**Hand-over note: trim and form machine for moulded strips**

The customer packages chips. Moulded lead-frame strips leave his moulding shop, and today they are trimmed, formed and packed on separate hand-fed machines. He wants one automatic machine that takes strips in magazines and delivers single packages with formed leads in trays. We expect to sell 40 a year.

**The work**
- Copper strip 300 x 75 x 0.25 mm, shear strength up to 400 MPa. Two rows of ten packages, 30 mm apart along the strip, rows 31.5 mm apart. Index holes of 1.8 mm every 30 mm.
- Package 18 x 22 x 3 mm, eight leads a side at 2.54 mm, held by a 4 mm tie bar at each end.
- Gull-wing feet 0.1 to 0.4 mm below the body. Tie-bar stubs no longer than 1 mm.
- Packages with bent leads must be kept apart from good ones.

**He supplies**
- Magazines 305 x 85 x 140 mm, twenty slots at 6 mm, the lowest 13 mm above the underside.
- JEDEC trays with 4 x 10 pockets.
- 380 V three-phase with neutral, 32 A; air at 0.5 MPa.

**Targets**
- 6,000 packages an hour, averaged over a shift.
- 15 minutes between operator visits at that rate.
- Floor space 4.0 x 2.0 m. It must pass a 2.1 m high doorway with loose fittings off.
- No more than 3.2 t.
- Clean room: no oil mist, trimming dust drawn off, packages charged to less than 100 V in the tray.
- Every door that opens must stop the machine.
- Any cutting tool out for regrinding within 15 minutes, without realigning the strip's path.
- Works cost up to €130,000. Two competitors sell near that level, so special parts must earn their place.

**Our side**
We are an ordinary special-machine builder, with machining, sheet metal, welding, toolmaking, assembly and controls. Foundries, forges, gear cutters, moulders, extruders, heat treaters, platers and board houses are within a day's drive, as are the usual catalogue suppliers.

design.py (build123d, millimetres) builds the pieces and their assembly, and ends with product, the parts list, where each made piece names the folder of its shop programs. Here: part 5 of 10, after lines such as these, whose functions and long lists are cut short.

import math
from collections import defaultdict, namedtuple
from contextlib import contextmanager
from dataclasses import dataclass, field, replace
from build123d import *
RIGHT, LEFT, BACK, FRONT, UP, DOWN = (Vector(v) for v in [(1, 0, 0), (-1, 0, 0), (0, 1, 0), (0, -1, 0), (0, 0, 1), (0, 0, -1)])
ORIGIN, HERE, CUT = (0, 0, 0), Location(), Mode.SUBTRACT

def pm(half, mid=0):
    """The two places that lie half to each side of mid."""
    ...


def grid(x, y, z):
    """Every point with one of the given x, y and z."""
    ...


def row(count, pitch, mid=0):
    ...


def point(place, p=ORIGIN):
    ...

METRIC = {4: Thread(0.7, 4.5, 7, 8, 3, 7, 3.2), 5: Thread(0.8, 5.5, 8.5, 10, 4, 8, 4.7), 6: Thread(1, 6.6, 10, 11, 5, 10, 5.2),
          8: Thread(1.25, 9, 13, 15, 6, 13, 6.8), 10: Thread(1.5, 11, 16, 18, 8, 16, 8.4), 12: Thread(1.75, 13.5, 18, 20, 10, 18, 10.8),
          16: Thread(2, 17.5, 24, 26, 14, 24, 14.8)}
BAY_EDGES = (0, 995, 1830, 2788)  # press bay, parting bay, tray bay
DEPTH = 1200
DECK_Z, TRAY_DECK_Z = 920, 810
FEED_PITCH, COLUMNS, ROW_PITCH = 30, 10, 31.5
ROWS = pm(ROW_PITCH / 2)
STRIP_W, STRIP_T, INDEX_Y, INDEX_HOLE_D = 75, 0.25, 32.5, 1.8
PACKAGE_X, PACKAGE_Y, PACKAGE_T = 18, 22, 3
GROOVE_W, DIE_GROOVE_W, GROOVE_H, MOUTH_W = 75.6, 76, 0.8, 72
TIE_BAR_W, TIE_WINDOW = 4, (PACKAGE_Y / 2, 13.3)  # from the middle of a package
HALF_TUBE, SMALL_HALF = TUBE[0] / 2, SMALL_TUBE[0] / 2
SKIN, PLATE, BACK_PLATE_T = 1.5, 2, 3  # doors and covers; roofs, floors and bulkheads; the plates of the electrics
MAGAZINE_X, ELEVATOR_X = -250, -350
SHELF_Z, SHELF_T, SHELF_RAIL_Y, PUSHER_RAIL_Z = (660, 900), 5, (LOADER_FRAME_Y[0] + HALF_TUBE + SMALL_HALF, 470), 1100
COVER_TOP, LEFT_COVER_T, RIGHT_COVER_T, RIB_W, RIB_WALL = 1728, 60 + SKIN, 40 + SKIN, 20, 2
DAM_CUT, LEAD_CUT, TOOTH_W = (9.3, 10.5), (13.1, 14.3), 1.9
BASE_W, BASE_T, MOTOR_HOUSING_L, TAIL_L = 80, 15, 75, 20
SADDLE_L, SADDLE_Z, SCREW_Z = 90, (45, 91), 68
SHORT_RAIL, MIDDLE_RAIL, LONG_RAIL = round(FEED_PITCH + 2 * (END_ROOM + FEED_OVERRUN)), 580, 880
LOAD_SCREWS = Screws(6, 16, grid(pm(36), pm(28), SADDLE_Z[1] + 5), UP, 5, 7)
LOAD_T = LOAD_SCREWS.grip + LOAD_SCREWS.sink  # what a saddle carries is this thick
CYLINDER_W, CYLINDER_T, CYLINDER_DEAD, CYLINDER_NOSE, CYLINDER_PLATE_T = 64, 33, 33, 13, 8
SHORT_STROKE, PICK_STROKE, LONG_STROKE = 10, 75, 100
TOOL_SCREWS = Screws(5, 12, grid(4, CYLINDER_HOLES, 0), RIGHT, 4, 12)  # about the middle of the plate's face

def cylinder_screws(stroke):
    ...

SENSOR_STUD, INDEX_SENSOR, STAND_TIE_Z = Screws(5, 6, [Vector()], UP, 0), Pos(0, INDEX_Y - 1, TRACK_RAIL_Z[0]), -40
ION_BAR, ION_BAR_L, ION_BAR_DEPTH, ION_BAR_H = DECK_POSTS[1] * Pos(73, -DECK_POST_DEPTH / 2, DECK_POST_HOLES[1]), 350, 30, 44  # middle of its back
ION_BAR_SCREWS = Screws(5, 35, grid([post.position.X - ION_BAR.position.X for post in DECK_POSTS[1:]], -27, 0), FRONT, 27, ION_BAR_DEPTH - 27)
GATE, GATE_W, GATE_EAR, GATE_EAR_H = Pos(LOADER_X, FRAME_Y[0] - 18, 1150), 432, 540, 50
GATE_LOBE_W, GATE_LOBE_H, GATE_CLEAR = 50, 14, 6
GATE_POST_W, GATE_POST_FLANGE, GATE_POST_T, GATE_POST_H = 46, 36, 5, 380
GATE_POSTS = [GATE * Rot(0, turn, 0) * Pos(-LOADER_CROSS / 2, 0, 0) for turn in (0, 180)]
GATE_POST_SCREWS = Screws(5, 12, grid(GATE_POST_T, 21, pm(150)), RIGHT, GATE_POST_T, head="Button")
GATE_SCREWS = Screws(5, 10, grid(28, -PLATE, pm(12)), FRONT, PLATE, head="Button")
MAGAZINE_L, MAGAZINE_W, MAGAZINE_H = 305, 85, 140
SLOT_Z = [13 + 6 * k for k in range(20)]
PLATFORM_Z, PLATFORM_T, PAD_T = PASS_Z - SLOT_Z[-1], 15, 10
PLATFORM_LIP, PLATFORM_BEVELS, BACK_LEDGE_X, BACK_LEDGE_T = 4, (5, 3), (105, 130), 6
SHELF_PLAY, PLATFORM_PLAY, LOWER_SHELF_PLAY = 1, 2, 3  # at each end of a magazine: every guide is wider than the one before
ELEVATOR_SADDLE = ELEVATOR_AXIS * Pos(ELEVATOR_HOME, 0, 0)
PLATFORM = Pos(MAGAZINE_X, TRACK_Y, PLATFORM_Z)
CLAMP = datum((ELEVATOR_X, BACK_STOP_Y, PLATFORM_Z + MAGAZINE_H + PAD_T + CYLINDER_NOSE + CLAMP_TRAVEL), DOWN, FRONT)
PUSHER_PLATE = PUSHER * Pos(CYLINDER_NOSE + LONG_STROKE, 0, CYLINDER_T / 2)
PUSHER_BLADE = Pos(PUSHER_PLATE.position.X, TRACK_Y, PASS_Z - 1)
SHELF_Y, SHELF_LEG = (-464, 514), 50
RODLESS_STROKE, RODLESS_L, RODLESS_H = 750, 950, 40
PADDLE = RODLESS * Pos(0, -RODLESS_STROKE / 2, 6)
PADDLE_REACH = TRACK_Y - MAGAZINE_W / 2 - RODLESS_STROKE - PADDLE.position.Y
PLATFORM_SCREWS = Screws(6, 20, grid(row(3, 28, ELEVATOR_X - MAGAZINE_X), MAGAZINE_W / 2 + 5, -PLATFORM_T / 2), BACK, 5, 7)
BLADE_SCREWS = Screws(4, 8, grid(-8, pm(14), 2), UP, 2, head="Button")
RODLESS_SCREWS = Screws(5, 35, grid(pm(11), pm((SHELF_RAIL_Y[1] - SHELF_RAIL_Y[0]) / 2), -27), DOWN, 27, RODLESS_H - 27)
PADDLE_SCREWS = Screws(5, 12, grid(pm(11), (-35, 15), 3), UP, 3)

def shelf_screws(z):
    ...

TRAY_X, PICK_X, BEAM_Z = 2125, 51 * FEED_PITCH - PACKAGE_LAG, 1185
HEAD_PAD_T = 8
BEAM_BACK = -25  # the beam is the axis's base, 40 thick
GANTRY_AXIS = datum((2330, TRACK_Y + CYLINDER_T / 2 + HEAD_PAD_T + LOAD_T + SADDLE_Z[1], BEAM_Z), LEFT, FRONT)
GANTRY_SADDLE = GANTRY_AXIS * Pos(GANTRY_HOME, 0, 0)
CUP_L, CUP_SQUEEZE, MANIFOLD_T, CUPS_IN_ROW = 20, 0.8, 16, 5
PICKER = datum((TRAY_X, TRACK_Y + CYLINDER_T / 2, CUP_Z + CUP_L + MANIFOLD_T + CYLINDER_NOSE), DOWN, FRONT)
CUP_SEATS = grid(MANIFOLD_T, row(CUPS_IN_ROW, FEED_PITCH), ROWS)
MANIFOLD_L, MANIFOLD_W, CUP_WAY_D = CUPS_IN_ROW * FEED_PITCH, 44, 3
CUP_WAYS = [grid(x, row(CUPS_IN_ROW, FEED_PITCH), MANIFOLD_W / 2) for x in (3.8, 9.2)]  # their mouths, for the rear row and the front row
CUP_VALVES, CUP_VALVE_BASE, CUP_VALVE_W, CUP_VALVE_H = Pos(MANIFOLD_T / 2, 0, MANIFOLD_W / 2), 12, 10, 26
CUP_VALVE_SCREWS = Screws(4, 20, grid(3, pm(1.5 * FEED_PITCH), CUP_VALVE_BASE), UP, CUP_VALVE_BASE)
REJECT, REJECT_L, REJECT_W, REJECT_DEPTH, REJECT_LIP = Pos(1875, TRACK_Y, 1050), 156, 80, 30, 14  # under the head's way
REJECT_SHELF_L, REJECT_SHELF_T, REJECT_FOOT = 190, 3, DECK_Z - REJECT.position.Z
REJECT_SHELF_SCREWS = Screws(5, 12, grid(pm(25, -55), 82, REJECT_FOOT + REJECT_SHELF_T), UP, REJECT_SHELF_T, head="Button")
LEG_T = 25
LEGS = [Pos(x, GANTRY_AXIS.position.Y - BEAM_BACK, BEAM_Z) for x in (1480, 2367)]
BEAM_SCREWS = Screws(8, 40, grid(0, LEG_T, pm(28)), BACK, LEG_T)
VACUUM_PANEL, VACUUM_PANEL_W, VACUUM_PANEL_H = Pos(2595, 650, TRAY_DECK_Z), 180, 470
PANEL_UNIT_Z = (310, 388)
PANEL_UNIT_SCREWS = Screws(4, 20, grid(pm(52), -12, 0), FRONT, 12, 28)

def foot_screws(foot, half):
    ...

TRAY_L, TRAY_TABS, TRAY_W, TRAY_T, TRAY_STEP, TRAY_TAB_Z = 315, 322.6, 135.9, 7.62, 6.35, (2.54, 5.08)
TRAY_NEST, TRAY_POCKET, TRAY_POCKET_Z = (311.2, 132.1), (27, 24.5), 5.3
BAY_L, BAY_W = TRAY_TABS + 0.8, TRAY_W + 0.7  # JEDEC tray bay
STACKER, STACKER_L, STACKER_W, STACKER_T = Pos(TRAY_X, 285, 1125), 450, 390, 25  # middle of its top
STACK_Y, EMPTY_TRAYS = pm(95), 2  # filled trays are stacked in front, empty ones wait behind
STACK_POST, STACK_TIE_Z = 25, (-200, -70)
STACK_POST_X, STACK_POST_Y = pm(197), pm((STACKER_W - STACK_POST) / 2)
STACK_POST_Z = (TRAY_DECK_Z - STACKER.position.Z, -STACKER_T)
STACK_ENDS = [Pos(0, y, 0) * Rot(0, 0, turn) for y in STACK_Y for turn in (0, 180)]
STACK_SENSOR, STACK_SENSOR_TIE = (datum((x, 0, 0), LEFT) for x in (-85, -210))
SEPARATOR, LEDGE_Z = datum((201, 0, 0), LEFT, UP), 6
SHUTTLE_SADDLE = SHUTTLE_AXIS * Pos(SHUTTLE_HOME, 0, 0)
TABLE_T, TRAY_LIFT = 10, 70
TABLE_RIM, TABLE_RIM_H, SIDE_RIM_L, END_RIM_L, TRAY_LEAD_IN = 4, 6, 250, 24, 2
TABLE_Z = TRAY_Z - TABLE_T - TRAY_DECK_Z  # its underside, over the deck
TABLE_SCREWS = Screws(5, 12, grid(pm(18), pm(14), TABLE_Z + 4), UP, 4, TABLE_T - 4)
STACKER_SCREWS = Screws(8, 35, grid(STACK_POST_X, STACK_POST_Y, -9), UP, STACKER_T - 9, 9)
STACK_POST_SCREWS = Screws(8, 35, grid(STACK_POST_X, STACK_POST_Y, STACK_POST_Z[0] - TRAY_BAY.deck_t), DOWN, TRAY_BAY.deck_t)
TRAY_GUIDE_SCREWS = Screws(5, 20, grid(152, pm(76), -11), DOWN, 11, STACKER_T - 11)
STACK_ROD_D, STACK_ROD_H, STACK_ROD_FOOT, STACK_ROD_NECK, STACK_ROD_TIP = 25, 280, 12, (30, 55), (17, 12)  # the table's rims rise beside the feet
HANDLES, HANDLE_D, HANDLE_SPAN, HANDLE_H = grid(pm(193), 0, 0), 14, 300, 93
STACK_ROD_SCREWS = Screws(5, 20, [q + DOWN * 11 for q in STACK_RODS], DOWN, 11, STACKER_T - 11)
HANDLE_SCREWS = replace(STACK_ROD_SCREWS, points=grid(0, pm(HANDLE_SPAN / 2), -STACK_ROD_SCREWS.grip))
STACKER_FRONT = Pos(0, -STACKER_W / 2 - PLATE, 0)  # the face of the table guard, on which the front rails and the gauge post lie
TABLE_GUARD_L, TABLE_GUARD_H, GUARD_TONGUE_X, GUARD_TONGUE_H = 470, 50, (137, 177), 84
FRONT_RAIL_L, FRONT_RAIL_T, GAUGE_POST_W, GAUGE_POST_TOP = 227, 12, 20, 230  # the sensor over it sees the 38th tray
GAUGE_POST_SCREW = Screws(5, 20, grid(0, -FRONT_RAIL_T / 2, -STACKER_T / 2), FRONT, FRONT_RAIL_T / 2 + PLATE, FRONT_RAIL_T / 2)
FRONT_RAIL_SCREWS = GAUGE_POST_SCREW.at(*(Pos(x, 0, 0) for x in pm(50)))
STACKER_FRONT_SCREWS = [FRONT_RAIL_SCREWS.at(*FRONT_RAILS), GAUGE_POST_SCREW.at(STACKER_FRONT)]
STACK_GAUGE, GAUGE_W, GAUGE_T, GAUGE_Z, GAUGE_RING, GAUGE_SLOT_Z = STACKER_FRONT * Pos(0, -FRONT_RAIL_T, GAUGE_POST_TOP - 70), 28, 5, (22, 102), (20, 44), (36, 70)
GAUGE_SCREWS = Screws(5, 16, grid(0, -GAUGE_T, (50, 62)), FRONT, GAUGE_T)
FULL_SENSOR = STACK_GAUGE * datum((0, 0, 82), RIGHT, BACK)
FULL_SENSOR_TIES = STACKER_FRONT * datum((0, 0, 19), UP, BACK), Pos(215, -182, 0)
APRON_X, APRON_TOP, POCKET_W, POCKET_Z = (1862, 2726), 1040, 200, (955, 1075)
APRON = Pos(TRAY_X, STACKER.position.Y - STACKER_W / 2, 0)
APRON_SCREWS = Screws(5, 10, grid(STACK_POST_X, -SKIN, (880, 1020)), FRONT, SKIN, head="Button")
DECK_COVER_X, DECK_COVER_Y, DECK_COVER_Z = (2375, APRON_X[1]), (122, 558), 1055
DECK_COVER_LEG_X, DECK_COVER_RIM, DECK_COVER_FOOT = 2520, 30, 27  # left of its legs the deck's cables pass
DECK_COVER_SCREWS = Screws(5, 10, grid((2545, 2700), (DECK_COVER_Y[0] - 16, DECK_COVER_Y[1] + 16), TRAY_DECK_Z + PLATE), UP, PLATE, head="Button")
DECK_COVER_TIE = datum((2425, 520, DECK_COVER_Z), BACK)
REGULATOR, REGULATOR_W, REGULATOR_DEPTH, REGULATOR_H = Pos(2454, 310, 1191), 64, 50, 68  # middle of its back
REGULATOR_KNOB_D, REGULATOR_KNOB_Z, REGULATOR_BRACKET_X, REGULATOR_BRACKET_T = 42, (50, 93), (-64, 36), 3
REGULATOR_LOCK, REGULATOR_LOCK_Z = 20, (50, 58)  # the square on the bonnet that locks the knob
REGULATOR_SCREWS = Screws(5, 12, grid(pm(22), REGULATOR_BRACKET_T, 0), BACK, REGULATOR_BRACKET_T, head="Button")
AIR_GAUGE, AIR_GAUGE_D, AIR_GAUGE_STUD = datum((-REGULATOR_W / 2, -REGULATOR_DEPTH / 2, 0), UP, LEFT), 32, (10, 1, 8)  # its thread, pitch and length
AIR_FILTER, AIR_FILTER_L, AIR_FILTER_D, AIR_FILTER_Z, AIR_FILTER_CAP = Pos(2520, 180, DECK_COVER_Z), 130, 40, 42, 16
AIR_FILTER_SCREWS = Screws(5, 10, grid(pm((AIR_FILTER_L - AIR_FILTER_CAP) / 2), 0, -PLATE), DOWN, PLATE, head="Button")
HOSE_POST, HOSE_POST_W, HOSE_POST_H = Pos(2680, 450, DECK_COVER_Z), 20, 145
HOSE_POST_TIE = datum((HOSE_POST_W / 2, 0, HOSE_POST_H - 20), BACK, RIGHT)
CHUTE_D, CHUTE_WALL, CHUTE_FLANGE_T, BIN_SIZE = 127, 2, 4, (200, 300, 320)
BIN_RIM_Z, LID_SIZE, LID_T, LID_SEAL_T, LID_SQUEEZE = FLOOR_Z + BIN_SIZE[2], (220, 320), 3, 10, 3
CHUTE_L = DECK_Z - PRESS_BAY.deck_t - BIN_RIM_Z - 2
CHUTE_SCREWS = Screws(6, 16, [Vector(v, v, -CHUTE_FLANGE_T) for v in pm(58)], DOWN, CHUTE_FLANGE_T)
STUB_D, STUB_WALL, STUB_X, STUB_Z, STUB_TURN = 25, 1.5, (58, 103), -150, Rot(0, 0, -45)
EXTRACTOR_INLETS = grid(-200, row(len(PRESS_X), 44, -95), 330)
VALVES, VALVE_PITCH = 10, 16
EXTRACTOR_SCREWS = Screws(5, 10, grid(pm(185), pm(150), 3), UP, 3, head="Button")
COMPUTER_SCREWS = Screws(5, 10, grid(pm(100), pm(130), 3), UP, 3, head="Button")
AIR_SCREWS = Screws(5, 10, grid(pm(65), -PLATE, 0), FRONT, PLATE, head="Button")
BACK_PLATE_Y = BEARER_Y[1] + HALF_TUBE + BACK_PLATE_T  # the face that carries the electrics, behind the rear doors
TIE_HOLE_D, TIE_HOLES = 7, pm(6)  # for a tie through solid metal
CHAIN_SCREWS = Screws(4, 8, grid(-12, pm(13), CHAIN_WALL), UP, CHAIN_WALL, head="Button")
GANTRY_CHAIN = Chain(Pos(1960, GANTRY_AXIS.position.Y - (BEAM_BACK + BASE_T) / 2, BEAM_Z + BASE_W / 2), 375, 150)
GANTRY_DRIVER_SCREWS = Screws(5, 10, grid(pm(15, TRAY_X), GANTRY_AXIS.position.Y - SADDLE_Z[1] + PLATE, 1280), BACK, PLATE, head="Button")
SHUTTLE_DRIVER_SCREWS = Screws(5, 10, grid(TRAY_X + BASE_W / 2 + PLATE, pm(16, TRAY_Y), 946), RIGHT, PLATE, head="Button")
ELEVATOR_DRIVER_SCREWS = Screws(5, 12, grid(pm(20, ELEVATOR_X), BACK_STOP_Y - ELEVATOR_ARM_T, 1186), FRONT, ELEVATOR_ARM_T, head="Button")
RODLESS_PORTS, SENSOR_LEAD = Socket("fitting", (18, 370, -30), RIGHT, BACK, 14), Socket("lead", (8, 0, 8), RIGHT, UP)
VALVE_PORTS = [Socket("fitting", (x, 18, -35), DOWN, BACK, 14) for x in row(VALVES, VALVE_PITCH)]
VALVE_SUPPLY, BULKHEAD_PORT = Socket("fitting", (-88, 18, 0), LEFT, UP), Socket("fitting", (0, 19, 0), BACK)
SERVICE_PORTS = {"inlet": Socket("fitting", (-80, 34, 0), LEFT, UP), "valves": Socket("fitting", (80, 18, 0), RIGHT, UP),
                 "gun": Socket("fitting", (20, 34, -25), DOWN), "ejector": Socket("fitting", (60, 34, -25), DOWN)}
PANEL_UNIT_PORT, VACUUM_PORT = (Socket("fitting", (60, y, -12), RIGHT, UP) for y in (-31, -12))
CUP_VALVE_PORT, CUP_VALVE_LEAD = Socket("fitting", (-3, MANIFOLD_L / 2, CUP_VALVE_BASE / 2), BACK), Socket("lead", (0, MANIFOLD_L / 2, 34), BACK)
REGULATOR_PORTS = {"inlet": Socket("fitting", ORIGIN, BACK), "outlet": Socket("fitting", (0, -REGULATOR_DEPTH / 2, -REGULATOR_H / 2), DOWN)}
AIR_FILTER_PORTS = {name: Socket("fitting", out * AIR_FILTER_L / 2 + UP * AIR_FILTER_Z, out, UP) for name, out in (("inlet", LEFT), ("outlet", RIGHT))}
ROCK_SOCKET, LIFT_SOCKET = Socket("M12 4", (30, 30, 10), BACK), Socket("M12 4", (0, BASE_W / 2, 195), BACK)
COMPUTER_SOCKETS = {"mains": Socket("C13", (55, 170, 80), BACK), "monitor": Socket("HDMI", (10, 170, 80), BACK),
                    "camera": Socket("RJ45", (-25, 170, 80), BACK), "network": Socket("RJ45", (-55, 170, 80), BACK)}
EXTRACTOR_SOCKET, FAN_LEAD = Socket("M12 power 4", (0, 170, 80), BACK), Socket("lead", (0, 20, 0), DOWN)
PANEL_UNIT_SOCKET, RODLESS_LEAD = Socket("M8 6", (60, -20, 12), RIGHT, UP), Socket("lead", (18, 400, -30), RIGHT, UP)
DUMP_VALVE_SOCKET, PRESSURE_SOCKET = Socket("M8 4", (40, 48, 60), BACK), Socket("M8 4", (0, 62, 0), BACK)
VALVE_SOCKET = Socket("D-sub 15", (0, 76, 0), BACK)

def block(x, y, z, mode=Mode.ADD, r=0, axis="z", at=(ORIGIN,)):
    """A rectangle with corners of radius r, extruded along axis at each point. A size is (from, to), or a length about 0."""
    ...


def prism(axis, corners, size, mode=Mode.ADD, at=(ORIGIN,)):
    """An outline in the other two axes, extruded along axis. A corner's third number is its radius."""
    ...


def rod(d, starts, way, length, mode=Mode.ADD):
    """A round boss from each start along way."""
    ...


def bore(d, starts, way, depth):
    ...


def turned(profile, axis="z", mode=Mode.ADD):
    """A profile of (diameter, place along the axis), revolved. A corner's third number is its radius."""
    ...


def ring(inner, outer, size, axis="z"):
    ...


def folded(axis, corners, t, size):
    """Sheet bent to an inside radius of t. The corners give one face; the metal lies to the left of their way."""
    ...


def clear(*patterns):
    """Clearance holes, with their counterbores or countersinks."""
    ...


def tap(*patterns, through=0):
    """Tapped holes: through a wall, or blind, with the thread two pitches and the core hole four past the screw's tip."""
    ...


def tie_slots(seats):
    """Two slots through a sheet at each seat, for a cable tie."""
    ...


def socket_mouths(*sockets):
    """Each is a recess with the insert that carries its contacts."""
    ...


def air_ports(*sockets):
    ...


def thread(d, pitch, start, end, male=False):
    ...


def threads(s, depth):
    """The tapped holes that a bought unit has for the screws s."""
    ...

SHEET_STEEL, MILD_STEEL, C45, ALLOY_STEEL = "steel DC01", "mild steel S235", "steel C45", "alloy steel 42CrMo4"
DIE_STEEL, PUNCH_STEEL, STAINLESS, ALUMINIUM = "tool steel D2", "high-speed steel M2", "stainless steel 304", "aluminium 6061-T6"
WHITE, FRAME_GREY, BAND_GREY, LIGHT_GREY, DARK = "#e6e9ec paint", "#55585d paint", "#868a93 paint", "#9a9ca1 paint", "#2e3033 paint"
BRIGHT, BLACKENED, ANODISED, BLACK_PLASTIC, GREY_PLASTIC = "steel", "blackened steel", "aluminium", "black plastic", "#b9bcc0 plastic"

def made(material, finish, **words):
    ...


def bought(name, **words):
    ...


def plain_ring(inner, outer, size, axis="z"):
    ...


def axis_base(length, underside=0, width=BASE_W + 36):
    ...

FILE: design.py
@bought("ionising bar 350, 24 V 3 W, with alarm output and lead", finish=GREY_PLASTIC, material="ABS", grams=380)
def make_ionising_bar():
    """Takes the charge off the cut packages before the head picks them."""
    with BuildPart() as p:
        block(ION_BAR_L, (-ION_BAR_DEPTH, 0), ION_BAR_H, r=6, axis="x")
        rod(12, grid(row(6, 50, -25), 0, -8), BACK, 8)  # emitters
        clear(ION_BAR_SCREWS)
    return p.part


@bought("moulded lead-frame strip 300 x 75", finish="copper", material="copper", grams=78)
def make_lead_frame():
    """The work, as it comes from the moulding shop; the feed pins move it on."""
    packages = grid(row(COLUMNS, FEED_PITCH), ROWS, 0)
    with BuildPart() as p:
        block(COLUMNS * FEED_PITCH, STRIP_W, (0, STRIP_T))
        windows = grid(pm((LEAD_CUT[1] + TIE_BAR_W / 2) / 2), pm(sum(TIE_WINDOW) / 2), 0)
        block(LEAD_CUT[1] - TIE_BAR_W / 2, TIE_WINDOW[1] - TIE_WINDOW[0], (0, STRIP_T), CUT, at=[q + window for q in packages for window in windows])
        block(PACKAGE_X, PACKAGE_Y, pm(PACKAGE_T / 2, STRIP_T / 2), at=packages)
        bore(INDEX_HOLE_D, grid(row(COLUMNS, FEED_PITCH), INDEX_Y, 0), UP, STRIP_T)
    return p.part


# ---------------------------------------------------------------- magazine handling

@bought("slot magazine for 75 mm strips, twenty slots", finish=ANODISED, material="aluminium", grams=1500, prop=True)
def make_magazine():
    with BuildPart() as p:
        block(MAGAZINE_L, MAGAZINE_W, (0, MAGAZINE_H))
        block(MAGAZINE_L, MOUTH_W, (3, MAGAZINE_H - 3), CUT)
        block(MAGAZINE_L, GROOVE_W, (0, 3), CUT, at=grid(0, 0, SLOT_Z))
    return p.part


def shelf_sides(z, play):
    return [Pos(MAGAZINE_X, sum(SHELF_Y) / 2, z) * Rot(0, 0, turn) * Pos(MAGAZINE_L / 2 + play, 0, 0) for turn in (0, 180)]


def shelf_angle(z, play):
    t, toe = SHELF_T, SHELF_LEG - SHELF_T
    with BuildPart() as p:
        prism("y", [(0, 0), (-toe, 0), (-toe, -t), (t, -t), (t, toe), (0, toe)], SHELF_Y[1] - SHELF_Y[0])
        for side in shelf_sides(z, play):
            clear(shelf_screws(z).seen_from(side))
    return p.part


@made(STAINLESS, "stainless steel")
def make_shelf_angle():
    return shelf_angle(SHELF_Z[1], SHELF_PLAY)


@made(STAINLESS, "stainless steel")
def make_lower_shelf_angle():
    return shelf_angle(SHELF_Z[0], LOWER_SHELF_PLAY)


RODLESS_CYLINDER = f"rodless air cylinder, bore 20, stroke {RODLESS_STROKE}, with two reed switches"


@bought(RODLESS_CYLINDER, finish=ANODISED, material="aluminium", grams=2600)
def make_rodless_cylinder():
    with BuildPart() as p:
        block(36, RODLESS_L, (-RODLESS_H, 0))
        block(36, RODLESS_STROKE + 100, (-8, 0), CUT)
        block(6, RODLESS_STROKE + 100, (-20, -14), CUT, at=grid(pm(18), 0, 0))
        clear(RODLESS_SCREWS)
        air_ports(RODLESS_PORTS)
    return p.part


@bought(RODLESS_CYLINDER, finish=ANODISED, material="aluminium", grams=260, threads=threads(PADDLE_SCREWS, 11))
def make_rodless_slider():
    with BuildPart() as p:
        block(46, 100, (-25.9, 0))
        block(36.2, 100, (-20.1, -13.9), CUT)
        block(30.2, 100, (-26, -20), CUT)
        tap(PADDLE_SCREWS, through=11)
    return p.part


@made(STAINLESS, "stainless steel")
def make_magazine_paddle():
    over = SHELF_Z[1] + 8 - PADDLE.position.Z
    with BuildPart() as p:
        folded("x", [(-48, 0), (45, 0), (45, over), (PADDLE_REACH, over), (PADDLE_REACH, over + 60)], PADDLE_SCREWS.grip, 140)
        clear(PADDLE_SCREWS)
    return p.part

@made(ALUMINIUM, ANODISED)
def make_elevator_plate():
    with BuildPart() as p:
        block((-SADDLE_L / 2, 246), BASE_W, (SADDLE_Z[1], SADDLE_Z[1] + LOAD_T), r=5)
        clear(LOAD_SCREWS, PLATFORM_SCREWS.at(PLATFORM).seen_from(ELEVATOR_SADDLE))
        tap(*(s.seen_from(ELEVATOR_SADDLE) for s in (cylinder_screws(SHORT_STROKE).at(CLAMP), ELEVATOR_DRIVER_SCREWS)), through=LOAD_T)
    return p.part


@made(ALUMINIUM, ANODISED)
def make_elevator_platform():
    """The magazine stops against the elevator plate and the back ledge. The bevels ease the platform past the next magazine on the shelf."""
    x, y, lip = MAGAZINE_L / 2 + 5, MAGAZINE_W / 2, 5 - PLATFORM_PLAY
    (near, far), back = BACK_LEDGE_X, y + BACK_LEDGE_T
    with BuildPart() as p:
        prism("z", [(-x, -y), (x, -y), (x, back), (near, back), (near - 15, y, 12), (-x, y)], (-PLATFORM_T, 0))
        block(BACK_LEDGE_X, (y, back), (0, PLATFORM_LIP))
        block(lip, MAGAZINE_W, (0, PLATFORM_LIP), at=grid(pm(x - lip / 2), 0, 0))  # the lips hold the magazine against the pusher
        for z, down, size in zip((PLATFORM_LIP, -PLATFORM_T), (1, -1), PLATFORM_BEVELS):
            prism("x", [(-y, z), (size - y, z), (-y, z - down * size)], 2 * x, CUT)
        tap(PLATFORM_SCREWS)
    return p.part


@made("acetal (POM)", BLACK_PLASTIC)
def make_magazine_pad():
    with BuildPart() as p:
        block((0, PAD_T), 60, 25, r=3, axis="x")
        clear(TOOL_SCREWS)
    return p.part


@made(ALUMINIUM, ANODISED)
def make_pusher_arm():
    seat = point(PUSHER_PLATE.inverse() * PUSHER_BLADE)
    with BuildPart() as p:
        prism("x", [(-25, -10), (seat.Y - 32, -10), (seat.Y - 32, seat.Z, 4), (seat.Y + 25, seat.Z), (seat.Y + 25, 15), (-25, 15)], (0, 16))
        clear(TOOL_SCREWS)
        tap(BLADE_SCREWS.at(PUSHER_BLADE).seen_from(PUSHER_PLATE), through=15)
    return p.part


@made(STAINLESS, "stainless steel")
def make_strip_pusher():
    with BuildPart() as p:
        block((-16, LONG_STROKE + 10), 50, (0, BLADE_SCREWS.grip), r=2)
        clear(BLADE_SCREWS)
    return p.part


@made(MILD_STEEL, BAND_GREY)
def make_gate_post():
    with BuildPart() as p:
        folded("z", [(0, GATE_POST_FLANGE), (0, 0), (GATE_POST_W, 0)], GATE_POST_T, GATE_POST_H)
        clear(GATE_POST_SCREWS)
        tap(GATE_SCREWS, through=GATE_POST_T)
    return p.part


@made(STAINLESS, "stainless steel")
def make_magazine_gate():
    """Stops a magazine that is too tall or rides on the shelf's edge, before it reaches the elevator."""
    edge = SHELF_Z[1] + MAGAZINE_H + GATE_CLEAR + GATE_LOBE_H / 2 - GATE.position.Z
    lobe, inner = edge - GATE_LOBE_H, GATE_W / 2 - GATE_LOBE_W
    side = [(inner - 2 * GATE_LOBE_H, edge, 20), (inner, lobe, 20), (GATE_W / 2, lobe, 20), (GATE_W / 2, -GATE_EAR_H / 2, 5),
            *((GATE_EAR / 2, z, 5) for z in pm(GATE_EAR_H / 2))]
    with BuildPart() as p:
        prism("y", side + [(-x, z, r) for x, z, r in side[::-1]], (-PLATE, 0))
        clear(GATE_SCREWS.at(*GATE_POSTS).seen_from(GATE))
    return p.part


# ---------------------------------------------------------------- gantry and tray handling

def upright(foot, top, half):
    """A plate that stands on the deck, screwed down through two ears."""
    ear = foot + foot_screws(foot, half).grip
    side = [(half + 30, foot), (half + 30, ear), (half, ear, 8), (half, top, 6)]
    prism("y", side + [(-c[0], *c[1:]) for c in side[::-1]], (0, LEG_T))
    clear(foot_screws(foot, half))


def gantry_leg(deck):
    with BuildPart() as p:
        upright(deck - BEAM_Z, 100, BASE_W / 2)
        clear(BEAM_SCREWS)
    return p.part


@made(ALUMINIUM, ANODISED)
def make_short_gantry_leg():
    return gantry_leg(DECK_Z)


@made(ALUMINIUM, ANODISED)
def make_long_gantry_leg():
    return gantry_leg(TRAY_DECK_Z)


@made(ALUMINIUM, "black anodised aluminium")
def make_gantry_beam():
    with BuildPart() as p:
        axis_base(LONG_RAIL, BEAM_BACK, BASE_W)
        tap(*(s.seen_from(GANTRY_AXIS) for s in (BEAM_SCREWS.at(*LEGS), CHAIN_SCREWS.at(GANTRY_CHAIN.place))))
    return p.part


@made(ALUMINIUM, "black anodised aluminium")
def make_head_plate():
    with BuildPart() as p:
        block(SADDLE_L, (-130, BASE_W / 2 - 2), (SADDLE_Z[1], SADDLE_Z[1] + LOAD_T), r=5)
        block(50, (-130, BEAM_Z - PICKER.position.Z), (SADDLE_Z[1], SADDLE_Z[1] + LOAD_T + HEAD_PAD_T))
        clear(LOAD_SCREWS)
        tap(cylinder_screws(PICK_STROKE).at(PICKER).seen_from(GANTRY_SADDLE), through=LOAD_T + HEAD_PAD_T)
        tap(GANTRY_DRIVER_SCREWS.seen_from(GANTRY_SADDLE))
    return p.part


@made(ALUMINIUM, ANODISED)
def make_pick_manifold():
    """Each cup has its own drilling to its valve; those of the rear row pass over the front row's."""
    with BuildPart() as p:
        block((0, MANIFOLD_T), MANIFOLD_L, MANIFOLD_W, r=2, axis="x")
        for mouths, z in zip(CUP_WAYS, ROWS):
            bore(CUP_WAY_D, mouths, DOWN, MANIFOLD_W / 2 - z)
            bore(4.2, [q for q in CUP_SEATS if q.Z == z], LEFT, MANIFOLD_T - mouths[0].X + CUP_WAY_D / 2 + 0.2)
        bore(5, CUP_SEATS, LEFT, 5)
        clear(TOOL_SCREWS)
        tap(CUP_VALVE_SCREWS.at(CUP_VALVES))
    return p.part


@bought("vacuum valve bank, ten 3/2 solenoid valves 24 V 0.4 W, flange ports with O-rings, RS-485 node and lead", finish=ANODISED, material="aluminium", grams=190)
def make_cup_valve_bank():
    """Vents each cup by itself, so that a reject drops while the good packages hang on."""
    top, pairs = CUP_VALVE_BASE + CUP_VALVE_H, grid(0, row(CUPS_IN_ROW, FEED_PITCH), 0)
    with BuildPart() as p:
        block(MANIFOLD_T, MANIFOLD_L, (0, CUP_VALVE_BASE))
        block(MANIFOLD_T - 1, CUP_VALVE_W, (CUP_VALVE_BASE, top), at=[q + BACK * y for q in pairs for y in pm(CUP_VALVE_W / 2 + 0.25)])
        block((-MANIFOLD_T / 2, -2), MANIFOLD_L, (top - 8, top))  # the coils' wiring duct
        block(MANIFOLD_T, (MANIFOLD_L / 2 - 5, MANIFOLD_L / 2), (CUP_VALVE_BASE, top))  # node
        air_ports(CUP_VALVE_PORT)
        bore(4, Vector(CUP_VALVE_PORT.at), FRONT, MANIFOLD_L - 10)
        block((-6, 4), 4, pm(2.5, CUP_VALVE_BASE / 2), CUT, at=pairs)
        bore(CUP_WAY_D, [q - CUP_VALVES.position for mouths in CUP_WAYS for q in mouths], UP, CUP_VALVE_BASE / 2)
        clear(CUP_VALVE_SCREWS)
    return p.part


@made(STAINLESS, "stainless steel")
def make_reject_shelf():
    """Stands on the end of the parting deck, and reaches out over the tray bay."""
    t, deck_end, right = REJECT_SHELF_T, BAY_EDGES[2] + HALF_TUBE - 2 - REJECT.position.X, REJECT_SHELF_L / 2
    with BuildPart() as p:
        folded("x", [(-55, -t), (60, -t), (60, REJECT_FOOT), (95, REJECT_FOOT)], t, REJECT_SHELF_L)
        prism("y", [(deck_end, REJECT_FOOT), (right, REJECT_FOOT), (right, -25), (deck_end, REJECT_FOOT + 25)], (55, 95), CUT)
        block(REJECT_L + 4, REJECT_W + 1, (-t, 0), CUT, r=2)
        clear(REJECT_SHELF_SCREWS)
    return p.part


@made(STAINLESS, "stainless steel")
def make_reject_tray():
    """Hangs by its lips in the shelf, under all ten cups."""
    x, y, floor = REJECT_L / 2, REJECT_W / 2, -REJECT_DEPTH
    with BuildPart() as p:
        folded("y", [(-x - REJECT_LIP, 0), (-x, 0), (-x, floor), (x, floor), (x, 0), (x + REJECT_LIP, 0)], SKIN, REJECT_W - 4 * SKIN)
        folded("x", [(-y, 0), (-y, floor), (y, floor), (y, 0)], SKIN, REJECT_L - 4 * SKIN)
    return p.part


@bought("suction cup 10, dissipative, on an M5 stem", finish="black rubber", material="rubber NBR", grams=6, threads=[thread(5, 0.8, ORIGIN, (-4.5, 0, 0), True)])
def make_suction_cup():
    with BuildPart() as p:
        turned([(2, -4.5), (5, -4.5), (5, 0), (8, 0), (8, 12), (5, 13), (5, 16), (10, CUP_L), (8.5, CUP_L), (2, 17)], "x")
    return p.part


@made(ALUMINIUM, BAND_GREY)
def make_vacuum_panel():
    with BuildPart() as p:
        upright(0, VACUUM_PANEL_H, VACUUM_PANEL_W / 2)
        tap(PANEL_UNIT_SCREWS.at(*[Pos(0, 0, z) for z in PANEL_UNIT_Z]))
    return p.part


def panel_unit(high, *ports):
    with BuildPart() as p:
        block(120, (-40, 0), high, r=3, axis="y")
        rod(10, grid(-60, -20, pm(12)), LEFT, 10)
        clear(PANEL_UNIT_SCREWS)
        socket_mouths(PANEL_UNIT_SOCKET)
        air_ports(PANEL_UNIT_PORT, *ports)
    return p.part


@bought("vacuum ejector with valves, filter and switch, 24 V 3 W", finish="#2b2c33 plastic", material="PBT", grams=320)
def make_vacuum_ejector():
    return panel_unit(58, VACUUM_PORT)


@bought("nozzle ioniser 24 V 5 W", finish="#2b2c33 plastic", material="ABS", grams=240)
def make_ioniser():
    return panel_unit(46)


LIFT_ACTUATOR = f"guided electric actuator 24 V 50 W with brake and driver, stroke {TRAY_LIFT}"


@bought(LIFT_ACTUATOR, finish=ANODISED, material="aluminium", grams=1700, threads=threads(SHUTTLE_DRIVER_SCREWS.seen_from(SHUTTLE_SADDLE), 10))
def make_tray_lift():
    with BuildPart() as p:
        block(SADDLE_L, BASE_W, (SADDLE_Z[1], SADDLE_Z[1] + LOAD_T), r=4)
        block(56, BASE_W, (SADDLE_Z[1], TABLE_Z - 15), r=5)
        bore(12.06, grid(0, row(3, 27), TABLE_Z - 15), DOWN, 120)
        clear(LOAD_SCREWS)
        tap(SHUTTLE_DRIVER_SCREWS.seen_from(SHUTTLE_SADDLE), through=10)
        socket_mouths(LIFT_SOCKET)
    return p.part


@bought(LIFT_ACTUATOR, finish=BRIGHT, material="steel", grams=450, threads=threads(TABLE_SCREWS, 10))
def make_tray_lift_slide():
    with BuildPart() as p:
        block(50, 76, (TABLE_Z - 10, TABLE_Z), r=4)
        rod(12, grid(0, row(3, 27), TABLE_Z - 10), DOWN, 125)
        tap(TABLE_SCREWS, through=10)
    return p.part


def bay_lead_in(mouth):
    """Bevels the edges of a tray bay; the mouth's z points into the bay, and its x along it."""
    with BuildSketch(mouth) as rim:
        RectangleRounded(BAY_L + 2 * TRAY_LEAD_IN, BAY_W + 2 * TRAY_LEAD_IN, TRAY_LEAD_IN + 0.5)
    extrude(rim.sketch, TRAY_LEAD_IN + 0.25, taper=45, mode=CUT)


@made(ALUMINIUM, "black anodised aluminium")
def make_tray_table():
    """A JEDEC tray bay between four rims, which pass through the stacker."""
    top, x, y = TABLE_Z + TABLE_T, (TRAY_W - 1) / 2, TRAY_L / 2
    corner = [(BAY_W / 2 + TABLE_RIM, SIDE_RIM_L / 2), (x, SIDE_RIM_L / 2, 3), (x, y, 5), (END_RIM_L / 2, y, 3), (END_RIM_L / 2, BAY_L / 2 + TABLE_RIM)]
    with BuildPart() as p:
        prism("z", [(u * c[0], v * c[1], *c[2:]) for u, v in ((1, 1), (-1, 1), (-1, -1), (1, -1)) for c in corner[::u * v]], (TABLE_Z, top))
        block(TABLE_RIM, SIDE_RIM_L, (top, top + TABLE_RIM_H), at=grid(pm((BAY_W + TABLE_RIM) / 2), 0, 0))
        block(END_RIM_L, TABLE_RIM, (top, top + TABLE_RIM_H), at=grid(0, pm((BAY_L + TABLE_RIM) / 2), 0))
        bay_lead_in(Plane((0, 0, top + TABLE_RIM_H), BACK, DOWN))
        block(90, 80, (TABLE_Z, TABLE_Z + TABLE_T), CUT, r=10, at=grid(0, pm(95), 0))
        clear(TABLE_SCREWS)
    return p.part


@bought("JEDEC tray, 4 x 10 pockets", finish=BLACK_PLASTIC, material="PC ESD", grams=150, prop=True)
def make_tray():
    with BuildPart() as p:
        block(TRAY_L, TRAY_W, (0, TRAY_STEP))
        block(TRAY_TABS, 92, TRAY_TAB_Z)
        block(*TRAY_NEST, (TRAY_STEP, TRAY_T))
        block(TRAY_NEST[0] + 0.3, TRAY_NEST[1] + 0.3, (0, TRAY_T - TRAY_STEP), CUT)
        block(*TRAY_POCKET, (TRAY_POCKET_Z, TRAY_T), CUT, at=grid(row(COLUMNS, FEED_PITCH), row(4, ROW_PITCH), 0))
    return p.part


@made(ALUMINIUM, ANODISED)
def make_stacker_plate():
    with BuildPart() as p:
        block(STACKER_L, STACKER_W, (-STACKER_T, 0), r=5)
        block(BAY_L, BAY_W, (-STACKER_T, 0), CUT, at=grid(0, STACK_Y, 0))  # JEDEC tray bays, relieved in their corners
        bore(10, [q for y in STACK_Y for q in grid(pm(BAY_L / 2 - 3), pm(BAY_W / 2 - 3, y), 0)], DOWN, STACKER_T)
        block(SIDE_RIM_L + 8, BAY_W + 2 * TABLE_RIM + 2, (-STACKER_T, 0), CUT, r=4.5, at=grid(0, STACK_Y, 0))
        block(BAY_L + 2 * TABLE_RIM + 2, END_RIM_L + 8, (-STACKER_T, 0), CUT, r=4.5, at=grid(0, STACK_Y, 0))
        for y in STACK_Y:
            bay_lead_in(Plane((0, y, -STACKER_T), RIGHT, UP))
        bore(TIE_HOLE_D, [point(seat, BACK * y) for seat in (STACK_SENSOR_TIE, FULL_SENSOR_TIES[1]) for y in TIE_HOLES], DOWN, STACKER_T)
        clear(STACKER_SCREWS, TRAY_GUIDE_SCREWS.at(*STACK_ENDS), STACK_ROD_SCREWS, HANDLE_SCREWS.at(*map(Pos, HANDLES)))
        tap(cylinder_screws(SHORT_STROKE).at(SEPARATOR).at(*STACK_ENDS), SENSOR_STUD.at(STACK_SENSOR), *STACKER_FRONT_SCREWS)
    return p.part


@made(ALUMINIUM, ANODISED)
def make_stacker_post():
    corner = Pos(STACK_POST_X[0], STACK_POST_Y[0], 0)
    with BuildPart() as p:
        block(STACK_POST, STACK_POST, STACK_POST_Z)
        tap(STACKER_SCREWS.seen_from(corner), STACK_POST_SCREWS.seen_from(corner), APRON_SCREWS.at(APRON).seen_from(STACKER * corner))
        bore(TIE_HOLE_D, grid(-STACK_POST / 2, TIE_HOLES, STACK_TIE_Z), RIGHT, STACK_POST)
    return p.part


@made(ALUMINIUM, ANODISED)
def make_tray_guide():
    x, high = (145, 172), 90
    with BuildPart() as p:
        block(x, 168, (0, high), r=2, axis="x")
        block(BAY_L, BAY_W, (0, high), CUT)  # JEDEC tray bay
        bay_lead_in(Plane((0, 0, high), RIGHT, DOWN))
        block(x, CYLINDER_W + 6, 2 * (CYLINDER_T + 3), CUT, r=7, axis="x")
        tap(TRAY_GUIDE_SCREWS)
    return p.part


@made(STAINLESS, BRIGHT)
def make_tray_finger():
    """Its ledge goes under the end tab of the lowest tray."""
    ledge = LEDGE_Z - CYLINDER_T / 2
    with BuildPart() as p:
        prism("y", [(0, ledge - 2.5), (20, ledge - 2.5), (20, ledge), (10, ledge), (10, 9), (0, 9)], 60)
        block((10, 20), END_RIM_L + 8, CYLINDER_T, CUT)
        clear(replace(TOOL_SCREWS, sink=6))
    return p.part


@made(ALUMINIUM, "#85878c anodised aluminium")
def make_stack_rod():
    """Guides the long sides of a stack of trays."""
    (low, high), (tip, taper) = STACK_ROD_NECK, STACK_ROD_TIP
    with BuildPart() as p:
        turned([(0, 0), (STACK_ROD_FOOT, 0), (STACK_ROD_FOOT, low), (STACK_ROD_D, high), (STACK_ROD_D, STACK_ROD_H - taper), (tip, STACK_ROD_H), (0, STACK_ROD_H)])
        tap(replace(STACK_ROD_SCREWS, points=[DOWN * STACK_ROD_SCREWS.grip]))
    return p.part


@bought(f"bow handle {HANDLE_D} x {HANDLE_SPAN}, M5", finish=ANODISED, material="aluminium", grams=190, threads=threads(HANDLE_SCREWS, 12))
def make_stacker_handle():
    """The stacker is lifted off its posts by two of these."""
    with BuildPart() as p:
        with BuildLine(Plane.YZ):
            FilletPolyline((-HANDLE_SPAN / 2, 0), *((y, HANDLE_H - HANDLE_D / 2) for y in pm(HANDLE_SPAN / 2)), (HANDLE_SPAN / 2, 0), radius=1.5 * HANDLE_D)
        with BuildSketch(Pos(0, -HANDLE_SPAN / 2, 0)):
            Circle(HANDLE_D / 2)
        sweep()
        tap(HANDLE_SCREWS, through=12)
    return p.part


@made(ALUMINIUM, ANODISED)
def make_front_rail():
    with BuildPart() as p:
        block(FRONT_RAIL_L, (-FRONT_RAIL_T, 0), (-STACKER_T, 0))
        clear(FRONT_RAIL_SCREWS)
    return p.part


@made(SHEET_STEEL, DARK)
def make_table_guard():
    """Shuts the gap over the apron, behind which the tray table rises."""
    near, far = GUARD_TONGUE_X
    side = [(near, -TABLE_GUARD_H), (near, -GUARD_TONGUE_H), (far, -GUARD_TONGUE_H), (far, -TABLE_GUARD_H), (TABLE_GUARD_L / 2, -TABLE_GUARD_H), (TABLE_GUARD_L / 2, 0)]
    with BuildPart() as p:
        prism("y", [(x, z, 3) for x, z in side] + [(-x, z, 3) for x, z in side[::-1]], (0, PLATE))
        clear(*(s.seen_from(STACKER_FRONT) for s in STACKER_FRONT_SCREWS))
    return p.part


@made(ALUMINIUM, "#85878c anodised aluminium")
def make_gauge_post():
    """Stands between the two front rails, which keep it upright."""
    with BuildPart() as p:
        block(GAUGE_POST_W, (-FRONT_RAIL_T, 0), (-TABLE_GUARD_H, GAUGE_POST_TOP))
        clear(GAUGE_POST_SCREW)
        tap(GAUGE_SCREWS.at(STACK_GAUGE).seen_from(STACKER_FRONT), through=FRONT_RAIL_T)
    return p.part


@made(ALUMINIUM, ANODISED)
def make_stack_gauge():
    """Carries the sensor that sees a full stack. It is slid by its ring to the count of trays, and clamped by two screws."""
    (foot, eye), (finger, outside), slot = GAUGE_Z, GAUGE_RING, METRIC[GAUGE_SCREWS.d].clear
    with BuildPart() as p:
        block(GAUGE_W, (-GAUGE_T, 0), (foot, eye), r=6, axis="y")
        rod(outside, (0, 0, eye), FRONT, GAUGE_T)
        bore(finger, (0, 0, eye), FRONT, GAUGE_T)
        with BuildSketch(Plane.XZ):
            with Locations((0, sum(GAUGE_SLOT_Z) / 2)):
                SlotOverall(GAUGE_SLOT_Z[1] - GAUGE_SLOT_Z[0], slot, rotation=90)
        extrude(amount=GAUGE_T, mode=CUT)
        tap(SENSOR_STUD.at(FULL_SENSOR).seen_from(STACK_GAUGE), through=GAUGE_T)
    return p.part


@made(SHEET_STEEL, "#7f8186 paint")
def make_apron():
    with BuildPart() as p:
        block((APRON_X[0] - TRAY_X, APRON_X[1] - TRAY_X), (-SKIN, 0), (TRAY_DECK_Z + 1, APRON_TOP), r=2, axis="y")
        block(POCKET_W + 1, (-SKIN, 0), (POCKET_Z[0], APRON_TOP), CUT)
        clear(APRON_SCREWS)
    return p.part


@made(SHEET_STEEL, LIGHT_GREY)
def make_apron_pocket():
    """Holds the lot's card. Its back widens to shut the gap between the table guard's tongues."""
    with BuildPart() as p:
        folded("x", [(-45, POCKET_Z[0] + 15), (-45, POCKET_Z[0]), (14, POCKET_Z[0]), (14, POCKET_Z[1])], SKIN, POCKET_W)
        block(2 * GUARD_TONGUE_X[0] + 10, (14 - SKIN, 14), (APRON_TOP - 10, POCKET_Z[1]), r=3, axis="y")
    return p.part


@made(SHEET_STEEL, LIGHT_GREY)
def make_deck_cover():
    (front, rear), foot, under = DECK_COVER_Y, TRAY_DECK_Z, DECK_COVER_Z - PLATE
    with BuildPart() as p:
        folded("x", [(front - DECK_COVER_FOOT, foot), (front, foot), (front, under), (rear, under), (rear, foot), (rear + DECK_COVER_FOOT, foot)], PLATE, DECK_COVER_X)
        block((DECK_COVER_X[0], DECK_COVER_LEG_X), (0, DEPTH), (foot, DECK_COVER_Z - DECK_COVER_RIM), CUT)
        tie_slots([DECK_COVER_TIE])
        clear(DECK_COVER_SCREWS, AIR_FILTER_SCREWS.at(AIR_FILTER))
    return p.part


@made(SHEET_STEEL, LIGHT_GREY)
def make_regulator_bracket():
    foot = DECK_COVER_Z - REGULATOR.position.Z
    with BuildPart() as p:
        folded("x", [(0, REGULATOR_H / 2), (0, foot), (35, foot)], REGULATOR_BRACKET_T, REGULATOR_BRACKET_X)
        bore(20, ORIGIN, BACK, REGULATOR_BRACKET_T)  # for the inlet's fitting
        clear(REGULATOR_SCREWS)
    return p.part


@made(MILD_STEEL, LIGHT_GREY)
def make_hose_post():
    with BuildPart() as p:
        block(HOSE_POST_W, HOSE_POST_W, (0, HOSE_POST_H), r=1.5 * RIB_WALL)
        block(HOSE_POST_W - 2 * RIB_WALL, HOSE_POST_W - 2 * RIB_WALL, (0, HOSE_POST_H), CUT, r=0.5 * RIB_WALL)
        bore(TIE_HOLE_D, [point(HOSE_POST_TIE, BACK * y) for y in TIE_HOLES], LEFT, HOSE_POST_W)
    return p.part


PRECISION_REGULATOR = "precision air regulator G1/8, 0.1 to 8 bar, with push-lock knob"


@bought(PRECISION_REGULATOR, finish="#2c3028 paint", material="aluminium", grams=420,
        threads=[*threads(REGULATOR_SCREWS, 11), thread(*AIR_GAUGE_STUD[:2], point(AIR_GAUGE), point(AIR_GAUGE, DOWN * (AIR_GAUGE_STUD[2] + 2)))])
def make_air_regulator():
    with BuildPart() as p:
        block(REGULATOR_W, (-REGULATOR_DEPTH, 0), REGULATOR_H, r=5)
        rod(REGULATOR_KNOB_D - 6, (0, -REGULATOR_DEPTH / 2, 0), UP, REGULATOR_KNOB_Z[0])
        rod(REGULATOR_KNOB_D - 3, (0, -REGULATOR_DEPTH / 2, REGULATOR_KNOB_Z[0]), DOWN, 3)  # the bead that keeps the knob on
        block(REGULATOR_LOCK, REGULATOR_LOCK, REGULATOR_LOCK_Z, at=[FRONT * REGULATOR_DEPTH / 2])
        bore(AIR_GAUGE_STUD[0], point(AIR_GAUGE), RIGHT, AIR_GAUGE_STUD[2] + 2)
        air_ports(*REGULATOR_PORTS.values())
        tap(REGULATOR_SCREWS, through=11)
    return p.part


@bought(PRECISION_REGULATOR, finish="white plastic", material="acetal (POM)", grams=40)
def make_regulator_knob():
    d, (seat, top) = REGULATOR_KNOB_D, REGULATOR_KNOB_Z
    skirt = REGULATOR_H / 2 + 3
    with BuildPart() as p:
        turned([(0, seat), (d - 3, seat), (d - 3, seat - 3), (d - 6, seat - 3), (d - 6, skirt), (d + 6, skirt), (d + 6, seat), (d, seat + 4), (d, top, 4), (0, top)])
        bore(5, [at.position + UP * top for at in PolarLocations(d / 2 + 1, 12)], DOWN, 26)
        block(REGULATOR_LOCK, REGULATOR_LOCK, REGULATOR_LOCK_Z, CUT)
    return p.part


@bought(f"pressure gauge {AIR_GAUGE_D}, 0 to 10 bar, M10x1 at the back", finish="stainless steel", material="stainless steel", grams=45,
        threads=[thread(*AIR_GAUGE_STUD[:2], ORIGIN, DOWN * AIR_GAUGE_STUD[2], True)])
def make_pressure_gauge():
    (stud, _, length), d, dial = AIR_GAUGE_STUD, AIR_GAUGE_D, 20
    with BuildPart() as p:
        turned([(0, -length), (stud, -length), (stud, 0), (14, 0), (14, 5), (d, 5, 2), (d, dial + 2), (d - 3, dial + 2), (d - 3, dial), (0, dial)])
        with Locations((0, 0, dial)), PolarLocations(d / 2 - 4, 11, -135, 270, endpoint=True):
            Box(3, 0.5, 0.6, mode=CUT)
        block((-3, 9), 1, (dial, dial + 1))  # pointer
    return p.part


@bought("in-line clean-air filter 0.01 micron, 200 l/min, for hose 6", finish="#6f7082 plastic", material="PBT", grams=160, threads=threads(AIR_FILTER_SCREWS, 10))
def make_air_filter():
    """Cleans the air that blows the packages off the cups."""
    half, top = AIR_FILTER_D / 2 + 2, AIR_FILTER_Z + AIR_FILTER_D / 2 + 2
    with BuildPart() as p:
        rod(AIR_FILTER_D, AIR_FILTER_PORTS["inlet"].at, RIGHT, AIR_FILTER_L)
        prism("x", [(-half, 0), (half, 0), (half, top, 12), (-half, top, 12)], AIR_FILTER_CAP, at=[RIGHT * q.X for q in AIR_FILTER_SCREWS.points])
        air_ports(*AIR_FILTER_PORTS.values())
        tap(AIR_FILTER_SCREWS, through=10)
    return p.part


# ---------------------------------------------------------------- scrap, air and electrics

@made(STAINLESS, "stainless steel")
def make_scrap_chute():
    with BuildPart() as p:
        ring(CHUTE_D - 2 * CHUTE_WALL, CHUTE_D, (-CHUTE_L, -CHUTE_FLANGE_T))
        bore(STUB_D, (0, 0, STUB_Z), RIGHT, CHUTE_D)
    return p.part


@made(STAINLESS, "stainless steel")
def make_suction_stub():
    """The resin dust is drawn off here, and the slugs fall on into the bin."""
    return plain_ring(STUB_D - 2 * STUB_WALL, STUB_D, STUB_X, "x")


@made(STAINLESS, "stainless steel")
def make_chute_flange():
    with BuildPart() as p:
        block(145, 145, (-CHUTE_FLANGE_T, 0), r=12)
        bore(CHUTE_D - 6, ORIGIN, DOWN, CHUTE_FLANGE_T)
        clear(CHUTE_SCREWS)
    return p.part


def lid_blank(z, hole):
    with BuildPart() as p:
        block(*LID_SIZE, z, r=25)
        bore(hole, (0, 0, z[0]), UP, z[1] - z[0])
    return p.part


@made(STAINLESS, "stainless steel")
def make_bin_lid():
    """Shuts the bin, so that the extractor draws its air through the die. It is slid up the chute to take the bin out."""
    return lid_blank((0, LID_T), CHUTE_D + 2)


@made("foam", "black rubber")
def make_lid_seal():
    """Closed-cell foam, which the suction pulls onto the bin's rim."""
    return lid_blank((-LID_SEAL_T, 0), CHUTE_D - 2)


@bought("dissipative box 300 x 200 x 320", finish=BLACK_PLASTIC, material="PP ESD", grams=1100)
def make_scrap_bin():
    x, y, z = BIN_SIZE
    with BuildPart() as p:
        block(x - 12, y - 12, (0, z), r=12)
        block(x, y, (z - 12, z), r=18)
        block(x - 18, y - 18, (3, z), CUT, r=9)
    return p.part

@bought("dust extractor 380 V 750 W, 150 m3/h, with cartridge filter", finish="#c9ccd0 paint", material="steel", grams=38000)
def make_dust_extractor():
    with BuildPart() as p:
        block(400, 340, (0, 3), r=10)
        block(340, 340, (3, 380), r=12)
        rod(220, (0, 0, 380), UP, 130)
        rod(STUB_D, EXTRACTOR_INLETS, RIGHT, 30)
        bore(STUB_D - 2 * STUB_WALL, EXTRACTOR_INLETS, RIGHT, 60)
        clear(EXTRACTOR_SCREWS)
        socket_mouths(EXTRACTOR_SOCKET)
    return p.part


@bought("industrial computer 220 V 150 W", finish="#33353a paint", material="steel", grams=7500)
def make_vision_computer():
    with BuildPart() as p:
        block(220, 300, (0, 3), r=6)
        block(175, 340, (3, 320), r=4)
        clear(COMPUTER_SCREWS)
        socket_mouths(*COMPUTER_SOCKETS.values())
    return p.part


@bought("air service unit G1/4: filter regulator, gauge, branch block, pressure switch, and dump valve 24 V 2 W that vents without current", finish=GREY_PLASTIC, material="aluminium", grams=1100,
        threads=threads(AIR_SCREWS, 10))
def make_air_service_unit():
    with BuildPart() as p:
        block(150, (0, 4), 40, r=4, axis="y")
        block(160, (4, 62), 50, r=4)
        rod(44, (-40, 34, -25), DOWN, 110)
        rod(36, (-40, 34, 25), UP, 55)
        rod(40, (-40, 62, 0), BACK, 20)
        block((25, 55), (18, 48), (25, 80), r=3)
        air_ports(*SERVICE_PORTS.values())
        socket_mouths(DUMP_VALVE_SOCKET, PRESSURE_SOCKET)
        tap(AIR_SCREWS, through=10)
    return p.part


@bought("valve manifold, ten 5/2 solenoid valves 24 V 1 W", finish=GREY_PLASTIC, material="aluminium", grams=1300, threads=threads(AIR_SCREWS, 10))
def make_valve_manifold():
    with BuildPart() as p:
        block(176, (0, 32), 70)
        block(VALVE_PITCH - 1, (32, 62), 110, at=grid(row(VALVES, VALVE_PITCH), 0, 0))
        block(160, (62, 76), 24, r=3, axis="y")
        air_ports(VALVE_SUPPLY, *VALVE_PORTS)
        socket_mouths(VALVE_SOCKET)
        tap(AIR_SCREWS, through=10)
    return p.part


def back_plate_place(bay, x=0, z=0):
    return Pos(bay.mid + x, BACK_PLATE_Y, z)
